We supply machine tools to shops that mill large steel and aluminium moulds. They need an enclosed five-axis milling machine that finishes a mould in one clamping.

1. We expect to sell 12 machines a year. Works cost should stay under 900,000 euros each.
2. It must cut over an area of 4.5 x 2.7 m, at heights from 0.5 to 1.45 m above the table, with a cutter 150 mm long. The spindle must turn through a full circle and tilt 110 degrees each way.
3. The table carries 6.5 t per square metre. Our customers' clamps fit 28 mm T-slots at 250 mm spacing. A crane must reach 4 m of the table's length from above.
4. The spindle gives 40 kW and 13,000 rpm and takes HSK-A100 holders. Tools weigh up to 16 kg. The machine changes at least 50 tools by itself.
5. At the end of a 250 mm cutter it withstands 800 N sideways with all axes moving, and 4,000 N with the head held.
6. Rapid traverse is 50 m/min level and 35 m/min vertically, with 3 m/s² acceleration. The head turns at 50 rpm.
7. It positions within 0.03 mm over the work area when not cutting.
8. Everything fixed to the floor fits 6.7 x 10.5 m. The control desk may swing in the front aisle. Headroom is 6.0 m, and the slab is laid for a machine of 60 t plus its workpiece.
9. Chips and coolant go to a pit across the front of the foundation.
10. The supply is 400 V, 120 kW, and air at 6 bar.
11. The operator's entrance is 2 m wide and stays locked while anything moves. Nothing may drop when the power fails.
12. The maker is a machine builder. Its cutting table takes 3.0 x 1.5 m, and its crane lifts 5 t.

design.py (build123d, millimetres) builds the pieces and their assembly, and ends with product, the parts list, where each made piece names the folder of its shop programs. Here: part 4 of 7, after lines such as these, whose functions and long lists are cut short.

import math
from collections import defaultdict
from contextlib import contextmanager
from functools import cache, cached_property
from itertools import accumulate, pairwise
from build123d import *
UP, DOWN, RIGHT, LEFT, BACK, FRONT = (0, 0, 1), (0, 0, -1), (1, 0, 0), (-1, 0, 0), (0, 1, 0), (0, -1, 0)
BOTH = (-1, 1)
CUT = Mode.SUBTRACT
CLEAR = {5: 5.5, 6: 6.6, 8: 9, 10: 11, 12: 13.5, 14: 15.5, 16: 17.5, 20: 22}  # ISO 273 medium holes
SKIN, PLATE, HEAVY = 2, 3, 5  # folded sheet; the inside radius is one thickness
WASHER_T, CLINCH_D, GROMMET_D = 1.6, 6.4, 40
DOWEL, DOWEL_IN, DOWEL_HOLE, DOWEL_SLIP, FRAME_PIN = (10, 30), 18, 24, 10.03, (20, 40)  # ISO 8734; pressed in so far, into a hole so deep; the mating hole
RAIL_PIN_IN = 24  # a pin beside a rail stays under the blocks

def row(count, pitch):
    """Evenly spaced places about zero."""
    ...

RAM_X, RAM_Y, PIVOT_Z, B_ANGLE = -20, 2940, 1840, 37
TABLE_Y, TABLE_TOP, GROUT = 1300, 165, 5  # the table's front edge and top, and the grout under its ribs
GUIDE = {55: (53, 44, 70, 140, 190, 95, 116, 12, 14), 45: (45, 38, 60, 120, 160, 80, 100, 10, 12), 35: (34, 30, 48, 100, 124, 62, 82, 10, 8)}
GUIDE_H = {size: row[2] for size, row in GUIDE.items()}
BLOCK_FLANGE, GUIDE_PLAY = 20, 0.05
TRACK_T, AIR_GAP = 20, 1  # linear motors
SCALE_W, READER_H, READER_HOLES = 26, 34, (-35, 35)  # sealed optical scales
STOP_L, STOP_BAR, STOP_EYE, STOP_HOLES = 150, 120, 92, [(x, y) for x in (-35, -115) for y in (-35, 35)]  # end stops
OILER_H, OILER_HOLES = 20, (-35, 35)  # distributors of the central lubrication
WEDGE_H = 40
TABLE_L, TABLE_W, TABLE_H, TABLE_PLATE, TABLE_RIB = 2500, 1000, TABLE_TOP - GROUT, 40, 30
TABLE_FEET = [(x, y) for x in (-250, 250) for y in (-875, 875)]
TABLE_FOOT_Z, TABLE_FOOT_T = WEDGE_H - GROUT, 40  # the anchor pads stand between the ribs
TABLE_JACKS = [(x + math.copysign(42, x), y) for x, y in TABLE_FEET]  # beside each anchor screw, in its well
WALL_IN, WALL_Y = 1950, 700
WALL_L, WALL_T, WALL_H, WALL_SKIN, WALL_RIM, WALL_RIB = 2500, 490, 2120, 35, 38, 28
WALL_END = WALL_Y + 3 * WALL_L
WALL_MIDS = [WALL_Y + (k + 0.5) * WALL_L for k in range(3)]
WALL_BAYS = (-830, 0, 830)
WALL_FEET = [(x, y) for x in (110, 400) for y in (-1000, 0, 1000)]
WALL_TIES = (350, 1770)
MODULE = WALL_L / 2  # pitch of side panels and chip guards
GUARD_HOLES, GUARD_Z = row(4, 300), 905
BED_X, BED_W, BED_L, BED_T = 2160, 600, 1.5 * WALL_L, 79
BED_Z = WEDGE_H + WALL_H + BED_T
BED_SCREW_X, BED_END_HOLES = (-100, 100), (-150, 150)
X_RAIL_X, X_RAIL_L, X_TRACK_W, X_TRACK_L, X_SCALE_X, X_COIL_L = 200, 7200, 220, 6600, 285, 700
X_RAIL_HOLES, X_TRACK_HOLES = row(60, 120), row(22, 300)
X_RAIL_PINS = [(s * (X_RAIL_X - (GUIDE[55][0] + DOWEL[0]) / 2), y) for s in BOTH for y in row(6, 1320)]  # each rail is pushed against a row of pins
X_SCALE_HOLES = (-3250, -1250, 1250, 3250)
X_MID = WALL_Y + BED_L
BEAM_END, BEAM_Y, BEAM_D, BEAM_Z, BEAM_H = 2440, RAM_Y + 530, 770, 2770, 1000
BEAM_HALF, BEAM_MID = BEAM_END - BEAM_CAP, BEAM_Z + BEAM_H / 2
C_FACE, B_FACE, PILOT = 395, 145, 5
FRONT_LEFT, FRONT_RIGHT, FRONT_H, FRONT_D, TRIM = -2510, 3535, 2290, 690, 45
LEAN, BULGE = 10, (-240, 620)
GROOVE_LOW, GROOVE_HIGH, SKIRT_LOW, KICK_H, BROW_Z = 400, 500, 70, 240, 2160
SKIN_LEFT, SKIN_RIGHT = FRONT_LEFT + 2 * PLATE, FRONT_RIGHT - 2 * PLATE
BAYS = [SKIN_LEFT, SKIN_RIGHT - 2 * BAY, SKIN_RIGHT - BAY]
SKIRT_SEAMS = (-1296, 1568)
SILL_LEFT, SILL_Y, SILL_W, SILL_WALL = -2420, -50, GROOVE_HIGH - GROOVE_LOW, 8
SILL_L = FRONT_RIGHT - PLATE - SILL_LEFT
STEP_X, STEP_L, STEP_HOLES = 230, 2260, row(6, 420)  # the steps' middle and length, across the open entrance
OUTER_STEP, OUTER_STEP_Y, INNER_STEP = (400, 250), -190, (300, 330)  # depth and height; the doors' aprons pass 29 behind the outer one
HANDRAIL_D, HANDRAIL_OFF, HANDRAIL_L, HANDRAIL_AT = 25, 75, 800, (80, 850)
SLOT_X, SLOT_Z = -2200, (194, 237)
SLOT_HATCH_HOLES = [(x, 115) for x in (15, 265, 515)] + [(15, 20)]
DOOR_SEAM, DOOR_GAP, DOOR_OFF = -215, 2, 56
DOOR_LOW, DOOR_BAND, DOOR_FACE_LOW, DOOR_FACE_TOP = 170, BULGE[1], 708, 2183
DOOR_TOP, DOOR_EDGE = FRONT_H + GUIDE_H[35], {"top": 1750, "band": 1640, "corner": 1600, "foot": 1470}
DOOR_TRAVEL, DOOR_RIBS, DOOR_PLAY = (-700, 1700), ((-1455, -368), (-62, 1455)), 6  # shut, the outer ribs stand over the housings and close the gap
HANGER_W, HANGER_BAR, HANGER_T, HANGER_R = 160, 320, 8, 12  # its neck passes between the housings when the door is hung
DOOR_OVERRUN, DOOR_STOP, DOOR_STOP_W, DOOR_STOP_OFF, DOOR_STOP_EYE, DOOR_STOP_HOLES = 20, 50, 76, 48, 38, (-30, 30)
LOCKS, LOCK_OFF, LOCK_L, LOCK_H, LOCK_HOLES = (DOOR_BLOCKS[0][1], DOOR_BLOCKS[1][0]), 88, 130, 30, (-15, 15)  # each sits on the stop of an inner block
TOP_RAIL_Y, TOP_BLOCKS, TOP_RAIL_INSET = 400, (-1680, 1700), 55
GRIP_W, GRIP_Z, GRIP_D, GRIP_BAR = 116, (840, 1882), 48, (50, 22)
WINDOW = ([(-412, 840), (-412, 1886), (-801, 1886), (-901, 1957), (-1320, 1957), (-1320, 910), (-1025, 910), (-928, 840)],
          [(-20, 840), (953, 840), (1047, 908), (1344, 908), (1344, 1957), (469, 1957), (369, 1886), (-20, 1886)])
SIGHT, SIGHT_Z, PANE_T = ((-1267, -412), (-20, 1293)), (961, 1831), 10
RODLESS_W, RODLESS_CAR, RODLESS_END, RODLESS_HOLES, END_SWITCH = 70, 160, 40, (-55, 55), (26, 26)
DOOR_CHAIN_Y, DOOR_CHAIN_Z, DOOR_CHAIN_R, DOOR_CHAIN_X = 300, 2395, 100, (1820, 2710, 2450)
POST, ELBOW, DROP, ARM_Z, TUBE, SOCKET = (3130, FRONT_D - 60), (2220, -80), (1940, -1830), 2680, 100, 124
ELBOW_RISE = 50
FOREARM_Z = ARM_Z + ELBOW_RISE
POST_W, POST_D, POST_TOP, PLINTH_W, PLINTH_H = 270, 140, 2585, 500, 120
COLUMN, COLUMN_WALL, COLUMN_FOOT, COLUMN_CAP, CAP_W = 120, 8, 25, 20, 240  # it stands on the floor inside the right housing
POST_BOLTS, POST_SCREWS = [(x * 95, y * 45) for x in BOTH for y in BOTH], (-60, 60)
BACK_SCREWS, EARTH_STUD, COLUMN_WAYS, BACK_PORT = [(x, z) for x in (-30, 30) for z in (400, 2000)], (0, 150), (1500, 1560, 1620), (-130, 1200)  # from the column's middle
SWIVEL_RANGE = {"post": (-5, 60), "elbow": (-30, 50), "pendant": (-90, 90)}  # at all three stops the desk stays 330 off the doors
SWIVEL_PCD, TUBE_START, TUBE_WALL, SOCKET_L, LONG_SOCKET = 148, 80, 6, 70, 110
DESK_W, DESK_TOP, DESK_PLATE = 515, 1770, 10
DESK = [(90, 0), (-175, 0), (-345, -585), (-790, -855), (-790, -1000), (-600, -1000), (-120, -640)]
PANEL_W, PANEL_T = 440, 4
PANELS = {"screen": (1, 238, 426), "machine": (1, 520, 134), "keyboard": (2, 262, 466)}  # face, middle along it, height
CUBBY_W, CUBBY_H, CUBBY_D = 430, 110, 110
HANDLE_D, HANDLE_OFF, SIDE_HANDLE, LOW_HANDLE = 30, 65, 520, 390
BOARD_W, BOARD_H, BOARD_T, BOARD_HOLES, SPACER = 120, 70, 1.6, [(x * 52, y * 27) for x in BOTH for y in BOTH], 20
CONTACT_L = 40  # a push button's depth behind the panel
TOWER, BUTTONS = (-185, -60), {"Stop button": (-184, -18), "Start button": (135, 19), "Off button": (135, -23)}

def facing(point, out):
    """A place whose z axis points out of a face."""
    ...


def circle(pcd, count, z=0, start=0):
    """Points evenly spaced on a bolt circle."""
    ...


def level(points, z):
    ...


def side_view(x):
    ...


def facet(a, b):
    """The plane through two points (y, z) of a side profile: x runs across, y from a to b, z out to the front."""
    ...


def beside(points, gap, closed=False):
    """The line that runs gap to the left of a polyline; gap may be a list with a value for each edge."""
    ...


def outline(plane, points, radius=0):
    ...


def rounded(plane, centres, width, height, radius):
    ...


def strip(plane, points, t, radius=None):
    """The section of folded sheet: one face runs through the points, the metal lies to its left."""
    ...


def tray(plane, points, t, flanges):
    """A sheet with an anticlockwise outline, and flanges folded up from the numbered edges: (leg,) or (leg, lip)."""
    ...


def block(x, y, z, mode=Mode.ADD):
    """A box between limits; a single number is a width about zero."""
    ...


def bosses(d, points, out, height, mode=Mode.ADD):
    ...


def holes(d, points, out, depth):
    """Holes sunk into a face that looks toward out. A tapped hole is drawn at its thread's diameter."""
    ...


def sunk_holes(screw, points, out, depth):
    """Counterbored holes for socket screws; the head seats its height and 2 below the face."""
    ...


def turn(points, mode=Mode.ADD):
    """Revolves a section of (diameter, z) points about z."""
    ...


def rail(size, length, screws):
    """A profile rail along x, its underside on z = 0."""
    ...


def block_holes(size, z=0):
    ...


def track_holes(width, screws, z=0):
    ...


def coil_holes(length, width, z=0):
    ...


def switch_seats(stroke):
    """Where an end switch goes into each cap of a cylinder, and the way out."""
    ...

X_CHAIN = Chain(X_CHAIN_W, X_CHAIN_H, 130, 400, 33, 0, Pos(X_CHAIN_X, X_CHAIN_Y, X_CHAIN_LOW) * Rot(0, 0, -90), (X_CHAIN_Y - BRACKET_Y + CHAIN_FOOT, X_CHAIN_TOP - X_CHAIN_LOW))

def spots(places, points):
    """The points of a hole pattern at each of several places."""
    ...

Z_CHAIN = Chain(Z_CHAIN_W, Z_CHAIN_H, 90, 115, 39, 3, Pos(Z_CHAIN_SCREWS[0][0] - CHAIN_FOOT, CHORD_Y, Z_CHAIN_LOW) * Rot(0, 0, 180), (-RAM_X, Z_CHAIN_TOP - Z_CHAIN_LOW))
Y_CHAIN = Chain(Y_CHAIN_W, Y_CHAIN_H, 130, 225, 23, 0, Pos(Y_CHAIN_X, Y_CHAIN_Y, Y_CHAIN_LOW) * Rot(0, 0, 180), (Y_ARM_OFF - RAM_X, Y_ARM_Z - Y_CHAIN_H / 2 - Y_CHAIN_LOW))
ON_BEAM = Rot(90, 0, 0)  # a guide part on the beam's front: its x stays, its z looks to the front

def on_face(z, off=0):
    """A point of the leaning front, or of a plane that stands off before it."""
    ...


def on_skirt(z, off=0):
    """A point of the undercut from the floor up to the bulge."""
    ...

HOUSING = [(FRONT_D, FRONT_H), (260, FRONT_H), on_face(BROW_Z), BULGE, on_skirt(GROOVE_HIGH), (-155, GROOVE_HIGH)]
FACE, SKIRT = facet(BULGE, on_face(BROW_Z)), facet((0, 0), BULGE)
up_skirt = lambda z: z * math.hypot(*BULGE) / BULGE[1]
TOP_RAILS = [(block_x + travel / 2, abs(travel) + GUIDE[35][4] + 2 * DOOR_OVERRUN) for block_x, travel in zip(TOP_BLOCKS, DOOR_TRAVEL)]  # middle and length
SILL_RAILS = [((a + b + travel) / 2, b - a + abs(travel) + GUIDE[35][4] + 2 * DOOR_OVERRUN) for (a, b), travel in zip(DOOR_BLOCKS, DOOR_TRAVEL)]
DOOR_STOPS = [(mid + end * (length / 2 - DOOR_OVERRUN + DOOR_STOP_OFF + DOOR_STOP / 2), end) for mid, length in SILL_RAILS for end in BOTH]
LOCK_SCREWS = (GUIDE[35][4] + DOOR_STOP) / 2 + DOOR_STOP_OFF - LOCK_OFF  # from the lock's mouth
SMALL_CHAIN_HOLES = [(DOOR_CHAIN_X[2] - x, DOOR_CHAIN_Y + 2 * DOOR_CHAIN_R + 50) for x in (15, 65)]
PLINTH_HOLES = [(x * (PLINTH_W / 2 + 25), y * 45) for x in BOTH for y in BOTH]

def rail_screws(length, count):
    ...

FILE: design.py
@cache
def make_sill():
    """A box tube that forms the back of the groove and carries the door rails; z = 0 on its top."""
    screws = [mid + x for mid, length in SILL_RAILS for x in rail_screws(length, 5)]
    with BuildPart() as part:
        extrude(rounded(Plane.YZ, [(0, -SILL_W / 2)], SILL_W, SILL_W, 12), SILL_L)
        extrude(rounded(Plane.YZ, [(0, -SILL_W / 2)], SILL_W - 2 * SILL_WALL, SILL_W - 2 * SILL_WALL, 12 - SILL_WALL), SILL_L, mode=CUT)
        holes(8, [(x - SILL_LEFT, 0, 0) for x in screws] + [(x - SILL_LEFT, y, 0) for x, _ in DOOR_STOPS for y in DOOR_STOP_HOLES], UP, SILL_WALL)
        holes(18, [(sum(LOCKS) / 2 - SILL_LEFT, 0, 0)], UP, SILL_W)  # for the locks' leads
        holes(8, [(STEP_X + x - SILL_LEFT, SILL_W / 2, -SILL_W / 2) for x in STEP_HOLES], BACK, SILL_WALL)  # for the inner step
    return part.part


@cache
def make_handrail():
    """A bent bar, welded to the rib beside the entrance"""
    with BuildPart() as part:
        with BuildLine(Plane.XZ) as path:
            FilletPolyline((0, 0), (-HANDRAIL_OFF, 0), (-HANDRAIL_OFF, HANDRAIL_L), (0, HANDRAIL_L), radius=50)
        with BuildSketch(Plane.YZ):
            Circle(HANDRAIL_D / 2)
        sweep(path=path.line)
    return part.part


@cache
def make_inner_step():
    """Hangs on the sill's back, and stands on the tread plate"""
    deep, high = INNER_STEP
    with BuildPart() as part:
        extrude(strip(Plane.YZ, [(0, GROOVE_HIGH - 20), (0, high - HEAVY), (deep, high - HEAVY), (deep, TABLE_TOP)], HEAVY), STEP_L / 2, both=True)
        holes(CLEAR[8], [(x, 0, GROOVE_HIGH - SILL_W / 2) for x in STEP_HOLES], FRONT, HEAVY)
    return part.part


@cache
def make_outer_step():
    """Its foot lies behind it, and is reached with the doors open"""
    deep, high = OUTER_STEP
    with BuildPart() as part:
        extrude(strip(Plane.YZ, [(60, HEAVY), (0, HEAVY), (0, high), (-deep, high), (-deep, 0)], HEAVY), STEP_L / 2, both=True)
        holes(CLEAR[12], [(x, 35, HEAVY) for x in row(3, 1000)], UP, HEAVY)  # floor anchors
    return part.part


def skirt(x0, x1, side=0):
    """Drawn from the machine's centre line; at an end of the front its lower corner is cut away."""
    extrude(strip(side_view(x0), [(-65, GROOVE_LOW), on_skirt(GROOVE_LOW), on_skirt(SKIRT_LOW)], SKIN), x1 - x0, dir=RIGHT)
    if side:
        end = x1 if side > 0 else x0
        corner = [(end, 0), (end, up_skirt(205)), (end - side * 50, up_skirt(205)), (end - side * 385, up_skirt(SKIRT_LOW)), (end - side * 385, 0)]
        extrude(outline(SKIRT, corner), 5, both=True, mode=CUT)


SLOT_HATCH = SKIRT.location * Pos(SLOT_X, up_skirt(SLOT_Z[1]) + 10)
SWITCH = SKIRT.location * Pos(SLOT_X + 45, up_skirt(sum(SLOT_Z) / 2), -SKIN)
SWITCH_HOLES = [(-25, 0), (25, 0)]
SKIRT_OUT = SKIRT.z_dir


@cache
def make_left_skirt():
    with BuildPart() as part:
        skirt(BAYS[0], SKIRT_SEAMS[0] - 1, -1)
        extrude(outline(SKIRT, [(x, up_skirt(z)) for x, z in ((SLOT_X, SLOT_Z[0]), (-1400, SLOT_Z[0]), (-1400, SLOT_Z[1]), (SLOT_X, SLOT_Z[1]))], 3), 5, both=True, mode=CUT)
        extrude(rounded(Plane(SLOT_HATCH), [(400, 65)], 700, 60, 10), 5, both=True, mode=CUT)
        holes(CLEAR[5], spots([SLOT_HATCH], level(SLOT_HATCH_HOLES, 0)), SKIRT_OUT, SKIN)
    return part.part


@cache
def make_middle_skirt():
    with BuildPart() as part:
        skirt(SKIRT_SEAMS[0] + 1, SKIRT_SEAMS[1] - 1)
    return part.part


@cache
def make_right_skirt():
    with BuildPart() as part:
        skirt(SKIRT_SEAMS[1] + 1, SKIN_RIGHT, 1)
    return part.part


@cache
def make_skirt_hatch():
    with BuildPart() as part:
        extrude(rounded(Plane.XY, [(400, 67)], 800, 134, 4), SKIN)
        holes(CLEAR[5], level(SLOT_HATCH_HOLES, SKIN), UP, SKIN)
    return part.part


KICK_L = (SKIN_RIGHT - SKIN_LEFT) / 3


@cache
def make_kick_plate():
    """The dark plinth behind the skirts, anchored through its foot."""
    upper, foot, toe = beside([on_skirt(KICK_H), (0, 0), (70, 0)], [SKIN, 0])
    with BuildPart() as part:
        extrude(strip(Plane.YZ, [upper, foot, toe], SKIN), KICK_L, dir=RIGHT)
        holes(CLEAR[12], [(x, 42, 0) for x in (150, KICK_L / 2, KICK_L - 150)], DOWN, SKIN)
        holes(CLEAR[5], [(x - BAYS[0], y, z) for x, y, z in spots([SWITCH], level(SWITCH_HOLES, 0))], SKIRT_OUT, SKIN)
        holes(13, [tuple(SWITCH.position - Vector(BAYS[0], 0))], SKIRT_OUT, SKIN)  # way for the switch's lead
    return part.part


@cache
def make_door_switch():
    """Sees the left door's apron when that door stands wide open."""
    with BuildPart() as part:
        extrude(rounded(Plane.XY, [(0, 0)], 80, 38, 3), 10)
        holes(CLEAR[5], level(SWITCH_HOLES, 10), UP, 10)
        holes(10.5, level(SWITCH_HOLES, 10), UP, 4)
    return part.part


def door_rail(length, count):
    return rail(35, length, rail_screws(length, count))


@cache
def make_left_sill_rail():
    return door_rail(SILL_RAILS[0][1], 5)


@cache
def make_right_sill_rail():
    return door_rail(SILL_RAILS[1][1], 5)


@cache
def make_left_top_rail():
    return door_rail(TOP_RAILS[0][1], 4)


@cache
def make_right_top_rail():
    return door_rail(TOP_RAILS[1][1], 4)


# ---------------------------------------------------------------- Doors; side is -1 for the left one, and x counts from the machine's centre line

DOOR_FACE = facet(on_face(DOOR_FACE_LOW, DOOR_OFF), on_face(DOOR_FACE_TOP, DOOR_OFF))  # the face's inside
DOOR_CROWN = [on_face(DOOR_FACE_TOP, DOOR_OFF), (190, DOOR_TOP), (TOP_RAIL_Y + 60, DOOR_TOP)]
DOOR_APRON = [(-105, DOOR_LOW), on_skirt(DOOR_LOW, DOOR_OFF + 6), on_skirt(DOOR_BAND, DOOR_OFF + 6), (BULGE[0] - 26, DOOR_BAND), on_face(DOOR_FACE_LOW, DOOR_OFF)]
up_door = lambda z: (z - DOOR_FACE_LOW) / math.cos(math.radians(LEAN))
meeting = lambda side: DOOR_SEAM + side * DOOR_GAP / 2
GRIP_LOW, GRIP_HIGH = up_door(GRIP_Z[0]), up_door(GRIP_Z[1])


def door_face(side):
    """Flat; crown and apron are welded on along its creases to suit the cutting table"""
    top, x, notch = up_door(DOOR_FACE_TOP), meeting(side), DOOR_SEAM + side * GRIP_W
    edge = [(x, 0), (side * DOOR_EDGE["band"], 0), (side * DOOR_EDGE["top"], top), (x, top), (x, GRIP_HIGH), (notch, GRIP_HIGH), (notch, GRIP_LOW), (x, GRIP_LOW)]
    with BuildPart() as part:
        extrude(outline(Plane.XY, edge), SKIN, dir=UP)
        extrude(outline(Plane.XY, [(u, up_door(z)) for u, z in WINDOW[side > 0]], 45), SKIN, dir=UP, mode=CUT)
    return part.part


def door_crown(side):
    with BuildPart() as part:
        extrude(strip(side_view(meeting(side)), DOOR_CROWN, SKIN), abs(side * DOOR_EDGE["top"] - meeting(side)), dir=(side, 0, 0))
        holes(CLEAR[10], [(TOP_BLOCKS[side > 0] + u, TOP_RAIL_Y + v, DOOR_TOP) for u, v, _ in block_holes(35)], DOWN, SKIN)
    return part.part


def door_apron(side):
    lower = facet(DOOR_APRON[1], DOOR_APRON[2])
    rise, far = math.dist(DOOR_APRON[1], DOOR_APRON[2]), DOOR_EDGE["band"]
    taper = [(DOOR_EDGE["foot"], -10), (DOOR_EDGE["foot"], 8), (DOOR_EDGE["corner"], 170), (far, rise - 10), (far + 10, rise - 10), (far + 10, -10)]
    with BuildPart() as part:
        extrude(strip(side_view(meeting(side)), DOOR_APRON, SKIN), abs(side * far - meeting(side)), dir=(side, 0, 0))
        extrude(outline(lower, [(side * x, y) for x, y in taper]), 5, both=True, mode=CUT)
        block((side * DOOR_EDGE["foot"], side * far), (-140, -100), (DOOR_LOW - 5, DOOR_LOW + 5), CUT)
    return part.part


def window_size(side, lap):
    """Middle, width and height of a window with a lap all round."""
    xs, ys = [x for x, _ in WINDOW[side > 0]], [up_door(z) for _, z in WINDOW[side > 0]]
    return [((min(xs) + max(xs)) / 2, (min(ys) + max(ys)) / 2)], max(xs) - min(xs) + 2 * lap, max(ys) - min(ys) + 2 * lap


def window_frame(side):
    """The black border between the door's face and the pane."""
    (x0, x1), (y0, y1) = SIGHT[side > 0], map(up_door, SIGHT_Z)
    with BuildPart() as part:
        extrude(rounded(Plane.XY, *window_size(side, 28), 10), -SKIN)
        extrude(rounded(Plane.XY, [((x0 + x1) / 2, (y0 + y1) / 2)], x1 - x0, y1 - y0, 4), -SKIN, mode=CUT)
    return part.part


def window_pane(side):
    with BuildPart() as part:
        extrude(rounded(Plane.XY.offset(-SKIN), *window_size(side, 22), 10), -PANE_T)
    return part.part


@cache
def make_left_door_face():
    return door_face(-1)


@cache
def make_right_door_face():
    return door_face(1)


@cache
def make_left_door_crown():
    return door_crown(-1)


@cache
def make_right_door_crown():
    return door_crown(1)


@cache
def make_left_door_apron():
    return door_apron(-1)


@cache
def make_right_door_apron():
    return door_apron(1)


@cache
def make_left_window_frame():
    return window_frame(-1)


@cache
def make_right_window_frame():
    return window_frame(1)


@cache
def make_left_pane():
    return window_pane(-1)


@cache
def make_right_pane():
    return window_pane(1)


@cache
def make_door_rib():
    """Follows the door's inside. It stands DOOR_PLAY off the housings, too near for a finger, and a little further off the skirts' screws"""
    outer = [on_skirt(DOOR_LOW + 15, DOOR_OFF + 6), on_skirt(DOOR_BAND - 12, DOOR_OFF + 6), (DOOR_APRON[3][0] + 6, DOOR_BAND - 12), (DOOR_APRON[3][0] + 6, DOOR_BAND + 8), DOOR_APRON[4], *DOOR_CROWN[:2], (300, DOOR_TOP)]
    inner = [*beside([(300, FRONT_H), *HOUSING[1:5]], -DOOR_PLAY), on_skirt(GROOVE_LOW, 14), on_skirt(DOOR_LOW + 15, 14)]
    with BuildPart() as part:
        extrude(outline(Plane.YZ, outer + inner, 3), HEAVY / 2, both=True)
    return part.part


HANGER_Z = GROOVE_HIGH + GUIDE_H[35]


@cache
def make_door_hanger():
    """A T whose bar is welded to apron and rib, and whose neck reaches through the groove onto a block; its origin is on the block"""
    low = GROOVE_LOW + 40
    tip = on_skirt(low, DOOR_OFF + 6)[0] - SILL_Y
    with BuildPart() as part:
        extrude(strip(Plane.YZ, [(tip, low - HANGER_Z), (-62, low - HANGER_Z), (-62, 0), (56, 0)], HANGER_T, HANGER_R), HANGER_W / 2, both=True)
        block(HANGER_BAR, (tip, -92), (low - HANGER_Z, low - HANGER_Z + HANGER_T))
        holes(CLEAR[10], block_holes(35), DOWN, HANGER_T)
    return part.part


@cache
def make_door_lock():
    """Holds the tongue by a spring until the axes and the spindle stand still; its mouth is at x = 0"""
    slot = HANGER_Z + HANGER_T - GROOVE_HIGH - DOOR_STOP
    with BuildPart() as part:
        block((0, LOCK_L), 44, (0, LOCK_H))
        block((0, 40), 24, (slot - 2, slot + PLATE + 2), CUT)
        sunk_holes(6, [(LOCK_SCREWS, y, LOCK_H) for y in LOCK_HOLES], UP, LOCK_H)
    return part.part


@cache
def make_lock_tongue():
    """Lies on a hanger, under two of its screws"""
    eyes = block_holes(35, PLATE)[2:]
    with BuildPart() as part:
        extrude(rounded(Plane.XY, [(eyes[0][0], 0)], 28, 108, 6), PLATE)
        extrude(rounded(Plane.XY, [(LOCK_OFF - 15, 0)], 96, 20, 6), PLATE)
        block((LOCK_OFF + 15, LOCK_OFF + 25), 10, (0, PLATE), CUT)  # for the lock's bolt
        holes(CLEAR[10], eyes, UP, PLATE)
    return part.part


@cache
def make_grip_pocket():
    """The green recess behind a grip bar; x = 0 at the door's meeting edge, and it serves both doors."""
    wide, half = GRIP_W - DOOR_GAP / 2 + SKIN, (GRIP_HIGH - GRIP_LOW) / 2 + SKIN
    with BuildPart() as part:
        tray(Plane.XY.offset(-GRIP_D), [(0, -half), (wide, -half), (wide, half), (0, half)], SKIN, {k: (GRIP_D,) for k in range(3)})
    return part.part


@cache
def make_grip_bar():
    with BuildPart() as part:
        with BuildSketch():
            Circle(GRIP_BAR[1] / 2)
            Circle(GRIP_BAR[1] / 2 - 2, mode=CUT)
        extrude(amount=(GRIP_HIGH - GRIP_LOW) / 2, both=True)
    return part.part


DOOR_CHAIN_ENDS = [DOOR_CHAIN_X[1] - DOOR_CHAIN_X[k] for k in (0, 2)]
DOOR_CHAIN_W, DOOR_CHAIN_H, DOOR_CHAIN_SCREW = 64, 30, 40


def door_chain_path():
    """From the door's end round the loop to the anchor."""
    span = 2 * DOOR_CHAIN_R
    with BuildLine() as path:
        Line((DOOR_CHAIN_ENDS[0], 0), (0, 0))
        ThreePointArc((0, 0), (-DOOR_CHAIN_R, DOOR_CHAIN_R), (0, span))
        Line((0, span), (DOOR_CHAIN_ENDS[1], span))
    return Wire(path.line.edges())


@cache
def make_door_chain():
    path, cheek, count, end, face = door_chain_path(), 10, 32, DOOR_CHAIN_ENDS[1], 2 * DOOR_CHAIN_R + DOOR_CHAIN_H / 2
    links = [Plane(origin=path @ ((k + 0.5) / count), x_dir=path % ((k + 0.5) / count), z_dir=UP).location for k in range(count)]
    with BuildPart() as part:
        with BuildSketch(mode=Mode.PRIVATE) as side:
            trace(path.edges(), DOOR_CHAIN_H)
        for s in BOTH:
            extrude(Pos(0, 0, s * DOOR_CHAIN_W / 2) * side.sketch, cheek, dir=(0, 0, -s))
        with Locations(*[link * Pos(0, s * (DOOR_CHAIN_H / 2 - 2.5), 0) for link in links for s in BOTH]):
            Box(18, 3, DOOR_CHAIN_W - 2)
        with Locations(*[link * Pos(18, 0, s * DOOR_CHAIN_W / 2) for link in links[:-1] for s in BOTH]):
            Box(3, 40, cheek, mode=CUT)  # joints between the links
        block((end - 10, end + 60), (face - SKIN, face), DOOR_CHAIN_W)
        holes(CLEAR[6], [(end + DOOR_CHAIN_SCREW, face, 0)], BACK, SKIN)
    return part.part


@cache
def make_chain_anchor():
    with BuildPart() as part:
        extrude(strip(Plane.YZ, [(0, 140), (0, 0), (60, 0)], PLATE), 80, dir=LEFT)
        holes(CLEAR[8], [(x - DOOR_CHAIN_X[2], 35, 0) for x, _ in SMALL_CHAIN_HOLES], DOWN, PLATE)
        holes(CLEAR[6], [(-DOOR_CHAIN_SCREW, 0, DOOR_CHAIN_Z - FRONT_H)], FRONT, PLATE)
    return part.part


# ---------------------------------------------------------------- Pendant arm; each coupling has its origin on its axis, and its tube along +x

CAP_Z, POST_H = POST_TOP - HEAVY - COLUMN_CAP, POST_TOP - FRONT_H - PLINTH_H


@cache
def make_post_column():
    """Takes the arm's moment down to the floor"""
    plane, bore = Plane.XY.offset(COLUMN_FOOT), COLUMN - 2 * COLUMN_WALL
    with BuildPart() as part:
        extrude(rounded(plane, [(0, 0)], COLUMN, COLUMN, 2 * COLUMN_WALL), CAP_Z - COLUMN_FOOT)
        extrude(rounded(plane, [(0, 0)], bore, bore, COLUMN_WALL), CAP_Z, mode=CUT)
        holes(8, [(x, COLUMN / 2, z) for x, z in [*BACK_SCREWS, EARTH_STUD]], BACK, COLUMN_WALL)
        holes(24, [(0, -COLUMN / 2, z) for z in COLUMN_WAYS], FRONT, COLUMN_WALL)
    return part.part


@cache
def make_column_foot():
    """Reaches forward under the arm"""
    with BuildPart() as part:
        extrude(rounded(Plane.XY, [(0, -70)], 380, 320, 15), COLUMN_FOOT)
        holes(CLEAR[16], [(x * 150, y, COLUMN_FOOT) for x in BOTH for y in (-195, 30)], UP, COLUMN_FOOT)  # floor anchors
    return part.part


@cache
def make_column_cap():
    """Carries the first swivel"""
    with BuildPart() as part:
        block(CAP_W, POST_D, (0, COLUMN_CAP))
        holes(60, [(0, 0, COLUMN_CAP)], UP, COLUMN_CAP)
        holes(CLEAR[12], level(POST_BOLTS, COLUMN_CAP), UP, COLUMN_CAP)
        for side in BOTH:
            holes(6, [(x, side * POST_D / 2, COLUMN_CAP / 2) for x in POST_SCREWS], (0, side, 0), 16)
    return part.part


@cache
def make_post_plinth():
    """The step on one side of the post."""
    half = PLINTH_W / 2
    with BuildPart() as part:
        extrude(strip(Plane.XZ, [(half + 50, HEAVY), (half, HEAVY), (half, PLINTH_H), (POST_W / 2 - 20, PLINTH_H)], HEAVY), POST_D / 2, both=True)
        holes(CLEAR[8], level(PLINTH_HOLES[2:], 0), DOWN, HEAVY)
    return part.part


@cache
def make_post():
    """A folded hood over the column's top."""
    half = POST_W / 2
    with BuildPart() as part:
        extrude(strip(Plane.XZ, [(half, 0), (half, POST_H), (-half, POST_H), (-half, 0)], HEAVY), POST_D / 2, both=True)
        holes(CLEAR[12], level(POST_BOLTS, POST_H), UP, HEAVY)
        holes(60, [(0, 0, POST_H)], UP, HEAVY)
    return part.part


@cache
def make_post_face():
    """Covers post and steps, before and behind."""
    half = [(PLINTH_W / 2, 0), (PLINTH_W / 2, PLINTH_H), (POST_W / 2, PLINTH_H), (POST_W / 2, PLINTH_H + POST_H)]
    with BuildPart() as part:
        extrude(outline(Plane.XZ, half + [(-x, z) for x, z in half[::-1]], 8), HEAVY / 2, both=True)
        holes(CLEAR[6], [(x, HEAVY / 2, CAP_Z + COLUMN_CAP / 2 - FRONT_H) for x in POST_SCREWS], BACK, HEAVY)
    return part.part


def sector(z, start, end, d):
    with BuildSketch(Plane.XY.offset(z)) as sketch:
        with BuildLine():
            arc = CenterArc((0, 0), d / 2, start, end - start)
            Polyline(arc @ 1, (0, 0), arc @ 0)
        make_face()
    return sketch.sketch


def swivel_pin(z, heading):
    """A journal upward from z, with a retaining collar and a stop lug."""
    turn([(0, z), (80, z), (80, z + 20), (92, z + 20), (92, z + 30), (0, z + 30)])
    extrude(sector(z + 20, heading - 10, heading + 10, 108), 10, dir=UP)


def swivel_seat(z, start, end):
    """The journal's room, in which the lug can go from start to end."""
    turn([(0, z), (80.1, z), (80.1, z + 19.95), (92.4, z + 19.95), (92.4, z + 30.2), (0, z + 30.2)], CUT)
    extrude(sector(z + 19.95, start - 10, end + 10, 109), 10.25, dir=UP, mode=CUT)


TUBE_SCREW = TUBE_START + SOCKET_L / 2
ELBOW_DROP, ELBOW_LEADS, LEAD_HOLE = TUBE_START + 14, row(3, 20), 17  # where three leads leave the first tube for the elbow


def tube_socket(root, depth=SOCKET_L):
    """A square mouth along +x, with a screw through each side."""
    extrude(rounded(side_view(root), [(0, 0)], SOCKET, SOCKET, 14), TUBE_START + depth - root)
    extrude(rounded(side_view(TUBE_START), [(0, 0)], TUBE + 0.4, TUBE + 0.4, 8), depth, mode=CUT)
    for side in BOTH:
        holes(CLEAR[6], [(TUBE_SCREW, side * SOCKET / 2, 0)], (0, side, 0), 20)


SWIVEL_Z = POST_TOP + 25 - ARM_Z


def swivel_head(name, rise=0):
    """The turning half of an arm joint: a barrel over the journal."""
    low = SWIVEL_Z - rise
    with BuildPart() as part:
        bosses(140, [(0, 0, low + 0.05)], UP, 145 + rise)
        fillet(part.edges().sort_by(Axis.Z)[-1], 25)
        tube_socket(0, LONG_SOCKET)
        swivel_seat(low, -SWIVEL_RANGE[name][1], -SWIVEL_RANGE[name][0])
        holes(56, [(0, 0, low)], DOWN, 100 + rise)
        holes(56, [(TUBE_START, 0, 0)], RIGHT, TUBE_START)
    return part.part


@cache
def make_post_swivel_base():
    with BuildPart() as part:
        extrude(rounded(Plane.XY.offset(SWIVEL_Z - 25), [(0, 0)], CAP_W, POST_D, 15), 20)
        bosses(116, [(0, 0, SWIVEL_Z - 25)], UP, 25)
        swivel_pin(SWIVEL_Z, ARM_TURN[0])
        holes(56, [(0, 0, SWIVEL_Z - 25)], DOWN, 60)
        holes(12, level(POST_BOLTS, SWIVEL_Z - 25), DOWN, 20)
    return part.part


@cache
def make_post_swivel_head():
    return swivel_head("post")


ARM_TURN = [math.degrees(math.atan2(b[1] - a[1], b[0] - a[0])) for a, b in ((POST, ELBOW), (ELBOW, DROP))]
ARM_SPAN = [round(math.dist(POST, ELBOW)), round(math.dist(ELBOW, DROP))]


@cache
def make_elbow_base():
    """Its tongue reaches under the turning half; the lug points along the second tube."""
    with BuildPart() as part:
        tube_socket(TUBE_START - 8, LONG_SOCKET)
        block((0, TUBE_START + 30), SOCKET - 30, (SWIVEL_Z - 45, SWIVEL_Z))
        block((TUBE_START - 8, TUBE_START + 30), SOCKET - 30, (SWIVEL_Z - 1, -SOCKET / 2 + 1))
        bosses(140, [(0, 0, SWIVEL_Z)], DOWN, 45)
        swivel_pin(SWIVEL_Z, ARM_TURN[1] - ARM_TURN[0] - 180)
        holes(56, [(0, 0, SWIVEL_Z + 30)], UP, 68)
        block((0, TUBE_START + 25), 56, (SWIVEL_Z - 38, SWIVEL_Z - 6), CUT)
        block((TUBE_START, TUBE_START + 25), 56, (SWIVEL_Z - 38, 0), CUT)
    return part.part


@cache
def make_elbow_head():
    return swivel_head("elbow", ELBOW_RISE)


@cache
def make_arm_corner():
    with BuildPart() as part:
        extrude(rounded(Plane.XY.offset(-TUBE_START), [(0, 0)], SOCKET, SOCKET, 14), TUBE_START + 110)
        fillet(part.faces().sort_by(Axis.Z)[-1].edges(), 13)
        tube_socket(0)
        with BuildPart(mode=Mode.PRIVATE) as mouth:
            tube_socket(SOCKET / 2)
        add(mouth.part, rotation=(0, 90, 0))
        holes(70, [(TUBE_START, 0, 0)], RIGHT, TUBE_START + 35)
        holes(70, [(0, 0, -TUBE_START)], DOWN, TUBE_START)
    return part.part


def arm_tube(span):
    """Between two couplings whose origins are span apart."""
    with BuildPart() as part:
        extrude(rounded(side_view(TUBE_START), [(0, 0)], TUBE, TUBE, 10), span - 2 * TUBE_START)
        extrude(rounded(side_view(TUBE_START), [(0, 0)], TUBE - 2 * TUBE_WALL, TUBE - 2 * TUBE_WALL, 10 - TUBE_WALL), span, mode=CUT)
        for side in BOTH:
            holes(6, [(x, side * TUBE / 2, 0) for x in (TUBE_SCREW, span - TUBE_SCREW)], (0, side, 0), TUBE_WALL)
    return part.part


DROP_SPAN = FOREARM_Z - DESK_TOP + 15
LEVER_WAY = Vector(BACK).rotate(Axis.Z, -ARM_TURN[1])


@cache
def make_first_arm_tube():
    with BuildPart() as part:
        add(arm_tube(ARM_SPAN[0]))
        holes(LEAD_HOLE, [(ARM_SPAN[0] - ELBOW_DROP, y, -TUBE / 2) for y in ELBOW_LEADS], DOWN, TUBE_WALL)
    return part.part


@cache
def make_second_arm_tube():
    return arm_tube(ARM_SPAN[1])


@cache
def make_drop_tube():
    return arm_tube(DROP_SPAN)


@cache
def make_pendant_swivel_head():
    """z = 0 on the pendant's top; its socket looks up."""
    low, high = SWIVEL_RANGE["pendant"]
    with BuildPart() as part:
        bosses(140, [(0, 0, 22.05)], UP, 43)
        with BuildPart(mode=Mode.PRIVATE) as mouth:
            tube_socket(TUBE_START - 5)
        add(Pos(0, 0, FOREARM_Z - DROP_SPAN - DESK_TOP) * Rot(0, -90, 0) * mouth.part)
        swivel_seat(22, low, high)
        holes(56, [(0, 0, 22)], DOWN, 50)
        holes(8, [tuple(LEVER_WAY * 70 + Vector(UP) * 32)], LEVER_WAY, 32)
    return part.part


@cache
def make_pendant_swivel_base():
    with BuildPart() as part:
        bosses(170, [(0, 0, 0)], UP, 14)
        bosses(130, [(0, 0, 0)], UP, 22)
        swivel_pin(22, ARM_TURN[1] + 180)
        holes(56, [(0, 0, 0)], DOWN, 60)
        holes(8, circle(SWIVEL_PCD, 4, 0, 45), DOWN, 14)
    return part.part


# ---------------------------------------------------------------- Pendant; its origin is under the swivel

def desk_face(k):
    """A face of the pendant's front: its origin on the upper crease, y running up."""
    plane = facet(DESK[k + 1], DESK[k])
    return Plane(origin=(0, *DESK[k]), x_dir=RIGHT, z_dir=plane.z_dir)


def panel_place(name):
    face, middle, _ = PANELS[name]
    return desk_face(face).location * Pos(0, -middle)


def panel_holes(name, z=0):
    return [(x * (PANEL_W / 2 - 10), y * (PANELS[name][2] / 2 - 10), z) for x in BOTH for y in BOTH]


CUBBY = desk_face(3).location * Pos(0, -74)
LOW_HANDLE_AT = Pos(0, DESK[4][0] + 60, DESK[4][1]) * Rot(180, 0, 0)
SIDE_HANDLE_AT = desk_face(1).location * Pos(DESK_W / 2, -305, -35) * Rot(0, 90, 0) * Rot(0, 0, 90)
WHEEL_AT = desk_face(1).location * Pos(-DESK_W / 2 - 75, -410, -45)
BOARD_AT = facet(DESK[6], (DESK[0][0], -PLATE - 1)).location * Pos(0, 400, PLATE)
CORD_HOLE = (-DESK_W / 2 + 60, DESK[4][0] + 140, DESK[4][1])


@cache
def make_pendant_shell():
    """Top, screen face, desk and nose in one sheet."""
    with BuildPart() as part:
        extrude(strip(Plane.YZ, DESK[:6], PLATE), DESK_W / 2 - PLATE, both=True)
        for name, (_, _, height) in PANELS.items():
            place = Plane(panel_place(name))
            extrude(rounded(place, [(0, 0)], PANEL_W - 40, height - 20, 6), -PLATE, mode=CUT)
            holes(CLINCH_D, spots([place.location], panel_holes(name)), place.z_dir, PLATE)
        extrude(rounded(Plane(CUBBY), [(0, 0)], CUBBY_W, CUBBY_H, 4), -PLATE, mode=CUT)
        holes(60, [(0, 0, 0)], UP, PLATE)
        holes(CLEAR[8], circle(SWIVEL_PCD, 4, 0, 45), UP, PLATE)
        holes(CLEAR[12], [(*TOWER, 0)], UP, PLATE)
        holes(CLEAR[8], spots([LOW_HANDLE_AT], [(s * LOW_HANDLE / 2, 0, 0) for s in BOTH]), DOWN, PLATE)
        holes(CLEAR[12], [CORD_HOLE], DOWN, PLATE)
    return part.part


@cache
def make_pendant_top_plate():
    """Takes the desk's weight from its sides to the swivel"""
    with BuildPart() as part:
        block(DESK_W - 2 * PLATE, (DESK[1][0] + 15, DESK[0][0] - 15), (-PLATE - DESK_PLATE, -PLATE))
        holes(60, [(0, 0, -PLATE)], UP, DESK_PLATE)
        holes(36, [(*TOWER, -PLATE)], UP, DESK_PLATE)
        holes(CLEAR[8], circle(SWIVEL_PCD, 4, -PLATE, 45), UP, DESK_PLATE)
    return part.part


@cache
def make_pendant_back():
    with BuildPart() as part:
        extrude(strip(Plane.YZ, [(DESK[5][0] + 3, DESK[5][1]), DESK[6], (DESK[0][0], -PLATE - 1)], PLATE), DESK_W / 2 - PLATE, both=True)
        holes(CLEAR[5], spots([BOARD_AT], level(BOARD_HOLES, 0)), Plane(BOARD_AT).z_dir, PLATE)
    return part.part


@cache
def make_pendant_board():
    """Fuses the pendant's 24 V, and switches the three lamps of the signal tower"""
    with BuildPart() as part:
        block(BOARD_W, BOARD_H, (0, BOARD_T))
        holes(CLEAR[5], level(BOARD_HOLES, BOARD_T), UP, BOARD_T)
    return part.part


@cache
def make_board_spacer():
    with BuildPart() as part:
        with BuildSketch():
            RegularPolygon(4, 6, major_radius=False)
            Circle(2.5, mode=CUT)
        extrude(amount=SPACER)
    return part.part


@cache
def make_pendant_side():
    """The holes take the handle on the right."""
    with BuildPart() as part:
        extrude(outline(Plane.YZ, DESK, 2 * PLATE), PLATE / 2, both=True)
        holes(CLEAR[8], [(PLATE / 2, y, z) for _, y, z in spots([SIDE_HANDLE_AT], [(s * SIDE_HANDLE / 2, 0, 0) for s in BOTH])], RIGHT, PLATE)
    return part.part


@cache
def make_pendant_cubby():
    with BuildPart() as part:
        w, h = CUBBY_W / 2 + SKIN, CUBBY_H / 2 + SKIN
        tray(Plane.XY.offset(-CUBBY_D - PLATE), [(-w, -h), (w, -h), (w, h), (-w, h)], SKIN, {k: (CUBBY_D,) for k in (1, 3)})
    return part.part


def panel_case(name, depth):
    height = PANELS[name][2]
    extrude(rounded(Plane.XY, [(0, 0)], PANEL_W, height, 4), PANEL_T)
    block(PANEL_W - 50, height - 30, (-depth, 0))
    holes(CLEAR[5], panel_holes(name, PANEL_T), UP, PANEL_T)


def keys(x, y, across, down, pitch, size):
    """A field of keys about a point of a panel."""
    with Locations((x, y, PANEL_T + 2)):
        with GridLocations(*pitch, across, down):
            Box(*size, 4)


DISPLAY = ((-5, 25), 345, 290)


@cache
def make_screen_unit():
    """Control computer with its soft keys."""
    with BuildPart() as part:
        panel_case("screen", 70)
        keys(-5, -150, 10, 1, (42, 0), (24, 16))
        keys(195, 25, 1, 7, (0, 42), (20, 18))
        keys(-198, -20, 1, 1, (0, 0), (20, 34))
    return part.part


@cache
def make_display():
    with BuildPart() as part:
        extrude(rounded(Plane.XY.offset(PANEL_T), [DISPLAY[0]], *DISPLAY[1:], 3), 1.5)
    return part.part


@cache
def make_machine_panel():
    with BuildPart() as part:
        panel_case("machine", 50)
        bosses(30, [(178, -2 + 21 * s, PANEL_T) for s in BOTH], UP, 18)  # key switches
        holes(22, level(BUTTONS.values(), PANEL_T), UP, 14)
        holes(30, level(BUTTONS.values(), -50), DOWN, 40)  # room for their contacts
    return part.part


@cache
def make_machine_keys():
    with BuildPart() as part:
        block((-160, 108), (-38, 34), (PANEL_T, PANEL_T + 1))
        keys(-26, -2, 12, 3, (22, 23), (18, 18))
    return part.part


def push_button(d, height):
    with BuildPart() as part:
        turn([(0, -CONTACT_L), (19, -CONTACT_L), (19, -12), (22, -12), (22, 0), (26, 0), (26, height / 2), (d, height / 2), (d, height - 3), (d - 8, height), (0, height)])
    return part.part


@cache
def make_stop_button():
    return push_button(40, 32)


@cache
def make_start_button():
    return push_button(28, 14)


@cache
def make_off_button():
    return push_button(28, 14)


@cache
def make_keyboard():
    with BuildPart() as part:
        panel_case("keyboard", 40)
        bosses(32, [(-180, y, PANEL_T) for y in (-50, -160)], UP, 22)  # override knobs
        block((115, 190), (-205, -130), (PANEL_T - 1, PANEL_T), CUT)  # touch pad
        keys(-100, -50, 4, 2, (22, 30), (18, 22))
        keys(25, -50, 5, 2, (22, 30), (18, 22))
        keys(-25, -160, 11, 2, (22, 30), (18, 22))
        keys(155, -65, 3, 3, (26, 30), (20, 22))
    return part.part


@cache
def make_letter_keys():
    with BuildPart() as part:
        block((-200, 85), (30, 205), (PANEL_T, PANEL_T + 1))
        keys(-58, 118, 13, 5, (21.5, 34), (18, 26))
    return part.part


@cache
def make_axis_keys():
    with BuildPart() as part:
        block((95, 119), (30, 205), (PANEL_T, PANEL_T + 1))
        keys(107, 118, 1, 5, (0, 34), (20, 26))
    return part.part


@cache
def make_number_keys():
    with BuildPart() as part:
        block((122, 198), (0, 205), (PANEL_T, PANEL_T + 1))
        keys(160, 102, 3, 6, (25, 34), (20, 26))
    return part.part


@cache
def make_wheel_holder():
    with BuildPart() as part:
        extrude(strip(Plane.XZ, [(-55, -PLATE), (75, -PLATE), (75, -70)][::-1], PLATE), 180, both=True)
    return part.part


@cache
def make_handwheel():
    """It clings to its holder by magnets."""
    with BuildPart() as part:
        extrude(outline(Plane.XY.offset(-PLATE), [(-44, -165), (44, -165), (44, 40), (52, 70), (52, 170), (-52, 170), (-52, 70), (-44, 40)], 14), 50, dir=UP)
        bosses(66, [(0, -105, 47)], UP, 18)
        with Locations((0, -30, 48)):
            with GridLocations(24, 23, 3, 3):
                Box(17, 15, 4)
        bosses(24, [(0, -165, 22)], FRONT, 70)
    return part.part


@cache
def make_handwheel_keys():
    with BuildPart() as part:
        block(70, (10, 58), (47, 47.5))
        with Locations((0, 34, 49)):
            with GridLocations(24, 23, 3, 2):
                Box(17, 15, 3)
    return part.part


@cache
def make_handwheel_display():
    with BuildPart() as part:
        block(66, (95, 140), (47, 48))
    return part.part


@cache
def make_handwheel_stop():
    with BuildPart() as part:
        bosses(22, [(0, 170, 26)], BACK, 14)
        bosses(36, [(0, 184, 26)], BACK, 16)
    return part.part


@cache
def make_clamp_lever():
    """Its stud bears on the swivel's journal."""
    with BuildPart() as part:
        turn([(0, -30), (8, -30), (8, 0), (8, 6), (22, 6), (22, 30), (0, 30)])
        with Locations(Rot(0, 0, 115)):
            block((0, 85), 14, (20, 30))
    return part.part


@cache
def make_handle_end():
    """z = 0 on the housing; the tube leaves toward -x."""
    with BuildPart() as part:
        extrude(outline(Plane.XZ, [(-22, 0), (22, 0), (22, 45), (-15, HANDLE_OFF + 20), (-55, HANDLE_OFF + 20), (-55, HANDLE_OFF - 20), (-22, 35)], 6), 20, both=True)
        holes(HANDLE_D, [(-55, 0, HANDLE_OFF)], LEFT, 25)
        holes(8, [(0, 0, 0)], DOWN, 20)
    return part.part


def handle_tube(span):
    with BuildPart() as part:
        with BuildSketch(Plane.YZ):
            with Locations((0, HANDLE_OFF)):
                Circle(HANDLE_D / 2)
                Circle(HANDLE_D / 2 - 2, mode=CUT)
        extrude(amount=span / 2 - 30, both=True)
    return part.part


@cache
def make_side_handle_tube():
    return handle_tube(SIDE_HANDLE)


@cache
def make_low_handle_tube():
    return handle_tube(LOW_HANDLE)


@cache
def make_signal_tower():
    with BuildPart() as part:
        turn([(0, -20), (12, -20), (12, 0), (36, 0), (36, 12), (24, 16), (24, 95), (54, 150), (54, 360), (44, 372), (0, 372)])
    return part.part


@cache
def make_cord_gland():
    with BuildPart() as part:
        turn([(7, 18), (12, 18), (12, 0), (30, 0), (30, -70), (14, -110), (7, -110)])
    return part.part


# ---------------------------------------------------------------- Layout, in the order of assembly

where, bodies, joins, mounted = defaultdict(list), defaultdict(list), [], []
stages = [[]]  # the order, and above it the groups that are being built aside
HALF_TURN, FLIP, ALONG_Y = Rot(0, 0, 180), Rot(0, 180, 0), Rot(0, 0, 90)
HAND = {-1: "left", 1: "right"}


def toward(at, way):
    """A direction of a placed piece, in the machine's frame."""
    return [round(v, 6) for v in (at * Pos(way)).position - at.position]


def point(at, p=(0, 0, 0)):
    return [round(v, 3) for v in (at * Pos(p)).position]


def turned(side, how=HALF_TURN):
    """How a piece drawn for the right side lies on either side."""
    return how if side < 0 else Location()


def lay(body, name, *places):
    """Gives copies of a piece their places and their body, and returns their names."""
    first = len(where[name]) + 1
    where[name] += places
    copies = [f"{name}-{first + k}" for k in range(len(places))]
    bodies[body] += copies
    return copies


def put(copies, way, travel=None):
    """A step of the order: a direction and a travel, or a list of straight moves."""
    stages[-1].append({"put": copies, "path": way} if travel is None else {"put": copies, "from": list(way), "travel": travel})
    return copies


def fit(body, name, places, way=UP, travel=150):
    return put(lay(body, name, *(places if isinstance(places, list) else [places])), way, travel)


@contextmanager
def aside(name, way, travel=None):
    """What is fitted inside is built as a group, which then goes in as one."""
    stages.append([])
    yield
    steps = stages.pop()
    stages[-1].append({"group": name, "steps": steps})
    put([f"@{name}"], way, travel)

def screw(body, d, length, places, points, out, kind="Screw", then=()):
    """Screws that bear on the same points of one or more placed pieces, their heads toward out; then lists further moves of the way out."""
    places = places if isinstance(places, list) else [places]
    way = toward(places[0], out)
    copies = lay(body, f"{kind} M{d}x{length}", *[at * facing(p, out) for at in places for p in points])
    return put(copies, [[v * (length + 10) for v in way], *then]) if then else put(copies, way, length + 10)


def button(body, d, length, places, points, out):
    return screw(body, d, length, places, points, out, "Button screw")


def nuts(body, d, at, points, out, then=()):
    return fit(body, f"Nut M{d}", [at * facing(p, out) for p in points], [[v * 3 * d for v in toward(at, out)], *then], None)


def join(how, these, those):
    joins.extend([a, b, how] for a in these for b in those)


def clinch(body, sheet, at, points, out):
    join("press", sheet, fit(body, "Clinch nut M5", [at * facing(p, out) for p in points], toward(at, out), 10))


def dowel(body, host, at, points, out, depth=DOWEL_IN, name="Dowel pin"):
    join("press", host, fit(body, name, [at * facing(p, out) * Pos(0, 0, -depth) for p in points], toward(at, out), 40))


def fit_oiler(body, at):
    fit(body, "Oil distributor", at, toward(at, UP), 60)
    screw(body, 6, 25, at, [(x, 0, OILER_H - 8) for x in OILER_HOLES], UP)


def fit_switches(barrel, stroke):
    for mouth, out in switch_seats(stroke):
        fit("frame", "End switch", barrel * facing(mouth, out), toward(barrel, out), RODLESS_END + 5)


def fit_rail(body, name, at, size, points, length, way=None, then=()):
    fit(body, name, at, way or [toward(at, (0, 0, 150))], None)
    screw(body, GUIDE[size][8], length, at, [(x, 0, GUIDE[size][1] - GUIDE[size][8] - 2) for x in points], UP, then=then)


def fit_blocks(body, name, places, size):
    fit(body, name, places, toward(places[0], DOWN))
    screw(body, GUIDE[size][7], 40, places, block_holes(size, GUIDE_H[size] - BLOCK_FLANGE), DOWN)


def fit_coils(body, name, places, length, width):
    fit(body, name, places, toward(places[0], DOWN))
    screw(body, 12, 55, places, coil_holes(length, width, TRACK_T + AIR_GAP + 14), DOWN)


def fit_track(body, name, at, width, points):
    fit(body, name, at, toward(at, UP))
    screw(body, 8, 25, at, track_holes(width, points, TRACK_T - 8), UP)


def fit_scale(body, name, at, size, points):
    seat = GUIDE_H[size] - READER_H - 9
    fit(body, name, at, toward(at, UP))
    screw(body, 6, seat + 8, at, [(x, 0, seat) for x in points], UP)


def fit_reader(body, at):
    fit(body, "Scale reader", at, toward(at, DOWN))
    screw(body, 6, 35, at, [(x, 0, 8 - READER_H) for x in READER_HOLES], DOWN)


def fit_stop(body, at, buffer):
    fit(body, "Stop block", at, toward(at, UP), 200)
    screw(body, 16, 140, at, level(STOP_HOLES, STOP_BAR), UP)
    fit(body, buffer, at * Pos(0, 0, STOP_EYE) * Rot(0, 90, 0), toward(at, RIGHT), 40)


def fit_on_feet(name, at, foot, feet, sole):
    mounted.extend(fit("frame", foot, [at * Pos(x, y, -at.position.Z) for x, y in feet]))
    fit("frame", name, at, UP, 2300)
    screw("frame", 20, 70, at, level(feet, sole), UP)


wall_at = lambda side, y, z=WEDGE_H: Pos(side * WALL_IN, y, z) * turned(side)
wall_earth = lambda side: (side * WALL_IN, WALL_END - MODULE / 2 + GUARD_HOLES[-1], GUARD_Z)  # the earth stud, behind the rear wall
bed_at = lambda side, y=X_MID: Pos(side * BED_X, y, BED_Z)
BEAM_FRONT = Pos(0, BEAM_Y, BEAM_MID) * ON_BEAM
on_ram = lambda z: Pos(RAM_X, RAM_Y, z)
PIVOT = on_ram(PIVOT_Z)
CARRIER = PIVOT * Rot(0, -B_ANGLE, 0)
B_AXIS = Pos(0, B_FACE, 0) * Rot(-90, 0, 0)
DOOR_CHAIN_AT = Pos(DOOR_CHAIN_X[1], DOOR_CHAIN_Y, DOOR_CHAIN_Z) * FLIP
CHAINS = {"X chain": (X_CHAIN, "frame", "beam"), "Y chain": (Y_CHAIN, "beam", "saddle"), "Z chain": (Z_CHAIN, "beam", "ram")}  # with the bodies that hold its ends


def fit_chain(name):
    """Both ends stand already. The links are clicked together between them"""
    chain = CHAINS[name][0]
    for k, at in enumerate(chain.places[:-1], 1):
        stages[-1].append({"put": lay(f"{name} {k}", f"{name} link", at), "in_place": "threaded"})


def build_base():
    for y in (0.5, 1.5):
        for x in (-1, 0, 1):
            section = Pos(x * TABLE_W, TABLE_Y + y * TABLE_L, GROUT)
            fit_on_feet("Table section", section, "Anchor pad", TABLE_FEET, TABLE_FOOT_Z + TABLE_FOOT_T)
            screw("frame", 20, 65, section, level(TABLE_JACKS, TABLE_FOOT_Z + 65), UP)
    for side in BOTH:
        for y in WALL_MIDS:
            fit_on_feet("Wall section", wall_at(side, y), "Levelling wedge", WALL_FEET, WALL_RIM)
        ties = [(side * (WALL_IN + WALL_T / 2), y + WALL_L / 2, WEDGE_H + z) for y in WALL_MIDS[:2] for z in WALL_TIES]
        screw("frame", 20, 100, Pos(0, -WALL_RIM, 0), ties, FRONT)
        nuts("frame", 20, Pos(0, WALL_RIM, 0), ties, BACK)
        bed = bed_at(side)
        for half in BOTH:
            dowel("frame", fit("frame", "Rail bed", bed * turned(half)), bed * turned(half), [(x, y, 0) for x, y in X_RAIL_PINS if y > 0], UP, RAIL_PIN_IN)
        screw("frame", 20, 70, bed, [(x, k * WALL_L + y, -BED_T - WALL_RIM) for x in BED_SCREW_X for k in (-1, 0, 1) for y in WALL_BAYS[::2]], DOWN)
        for x in BOTH:
            fit_rail("frame", "X rail", bed * Pos(x * X_RAIL_X, 0) * ALONG_Y, 55, X_RAIL_HOLES, 50)
        fit_track("frame", "X magnet track", bed * ALONG_Y, X_TRACK_W, X_TRACK_HOLES)
        fit_scale("frame", "X scale", bed * Pos(-side * X_SCALE_X, 0) * ALONG_Y, 55, X_SCALE_HOLES)
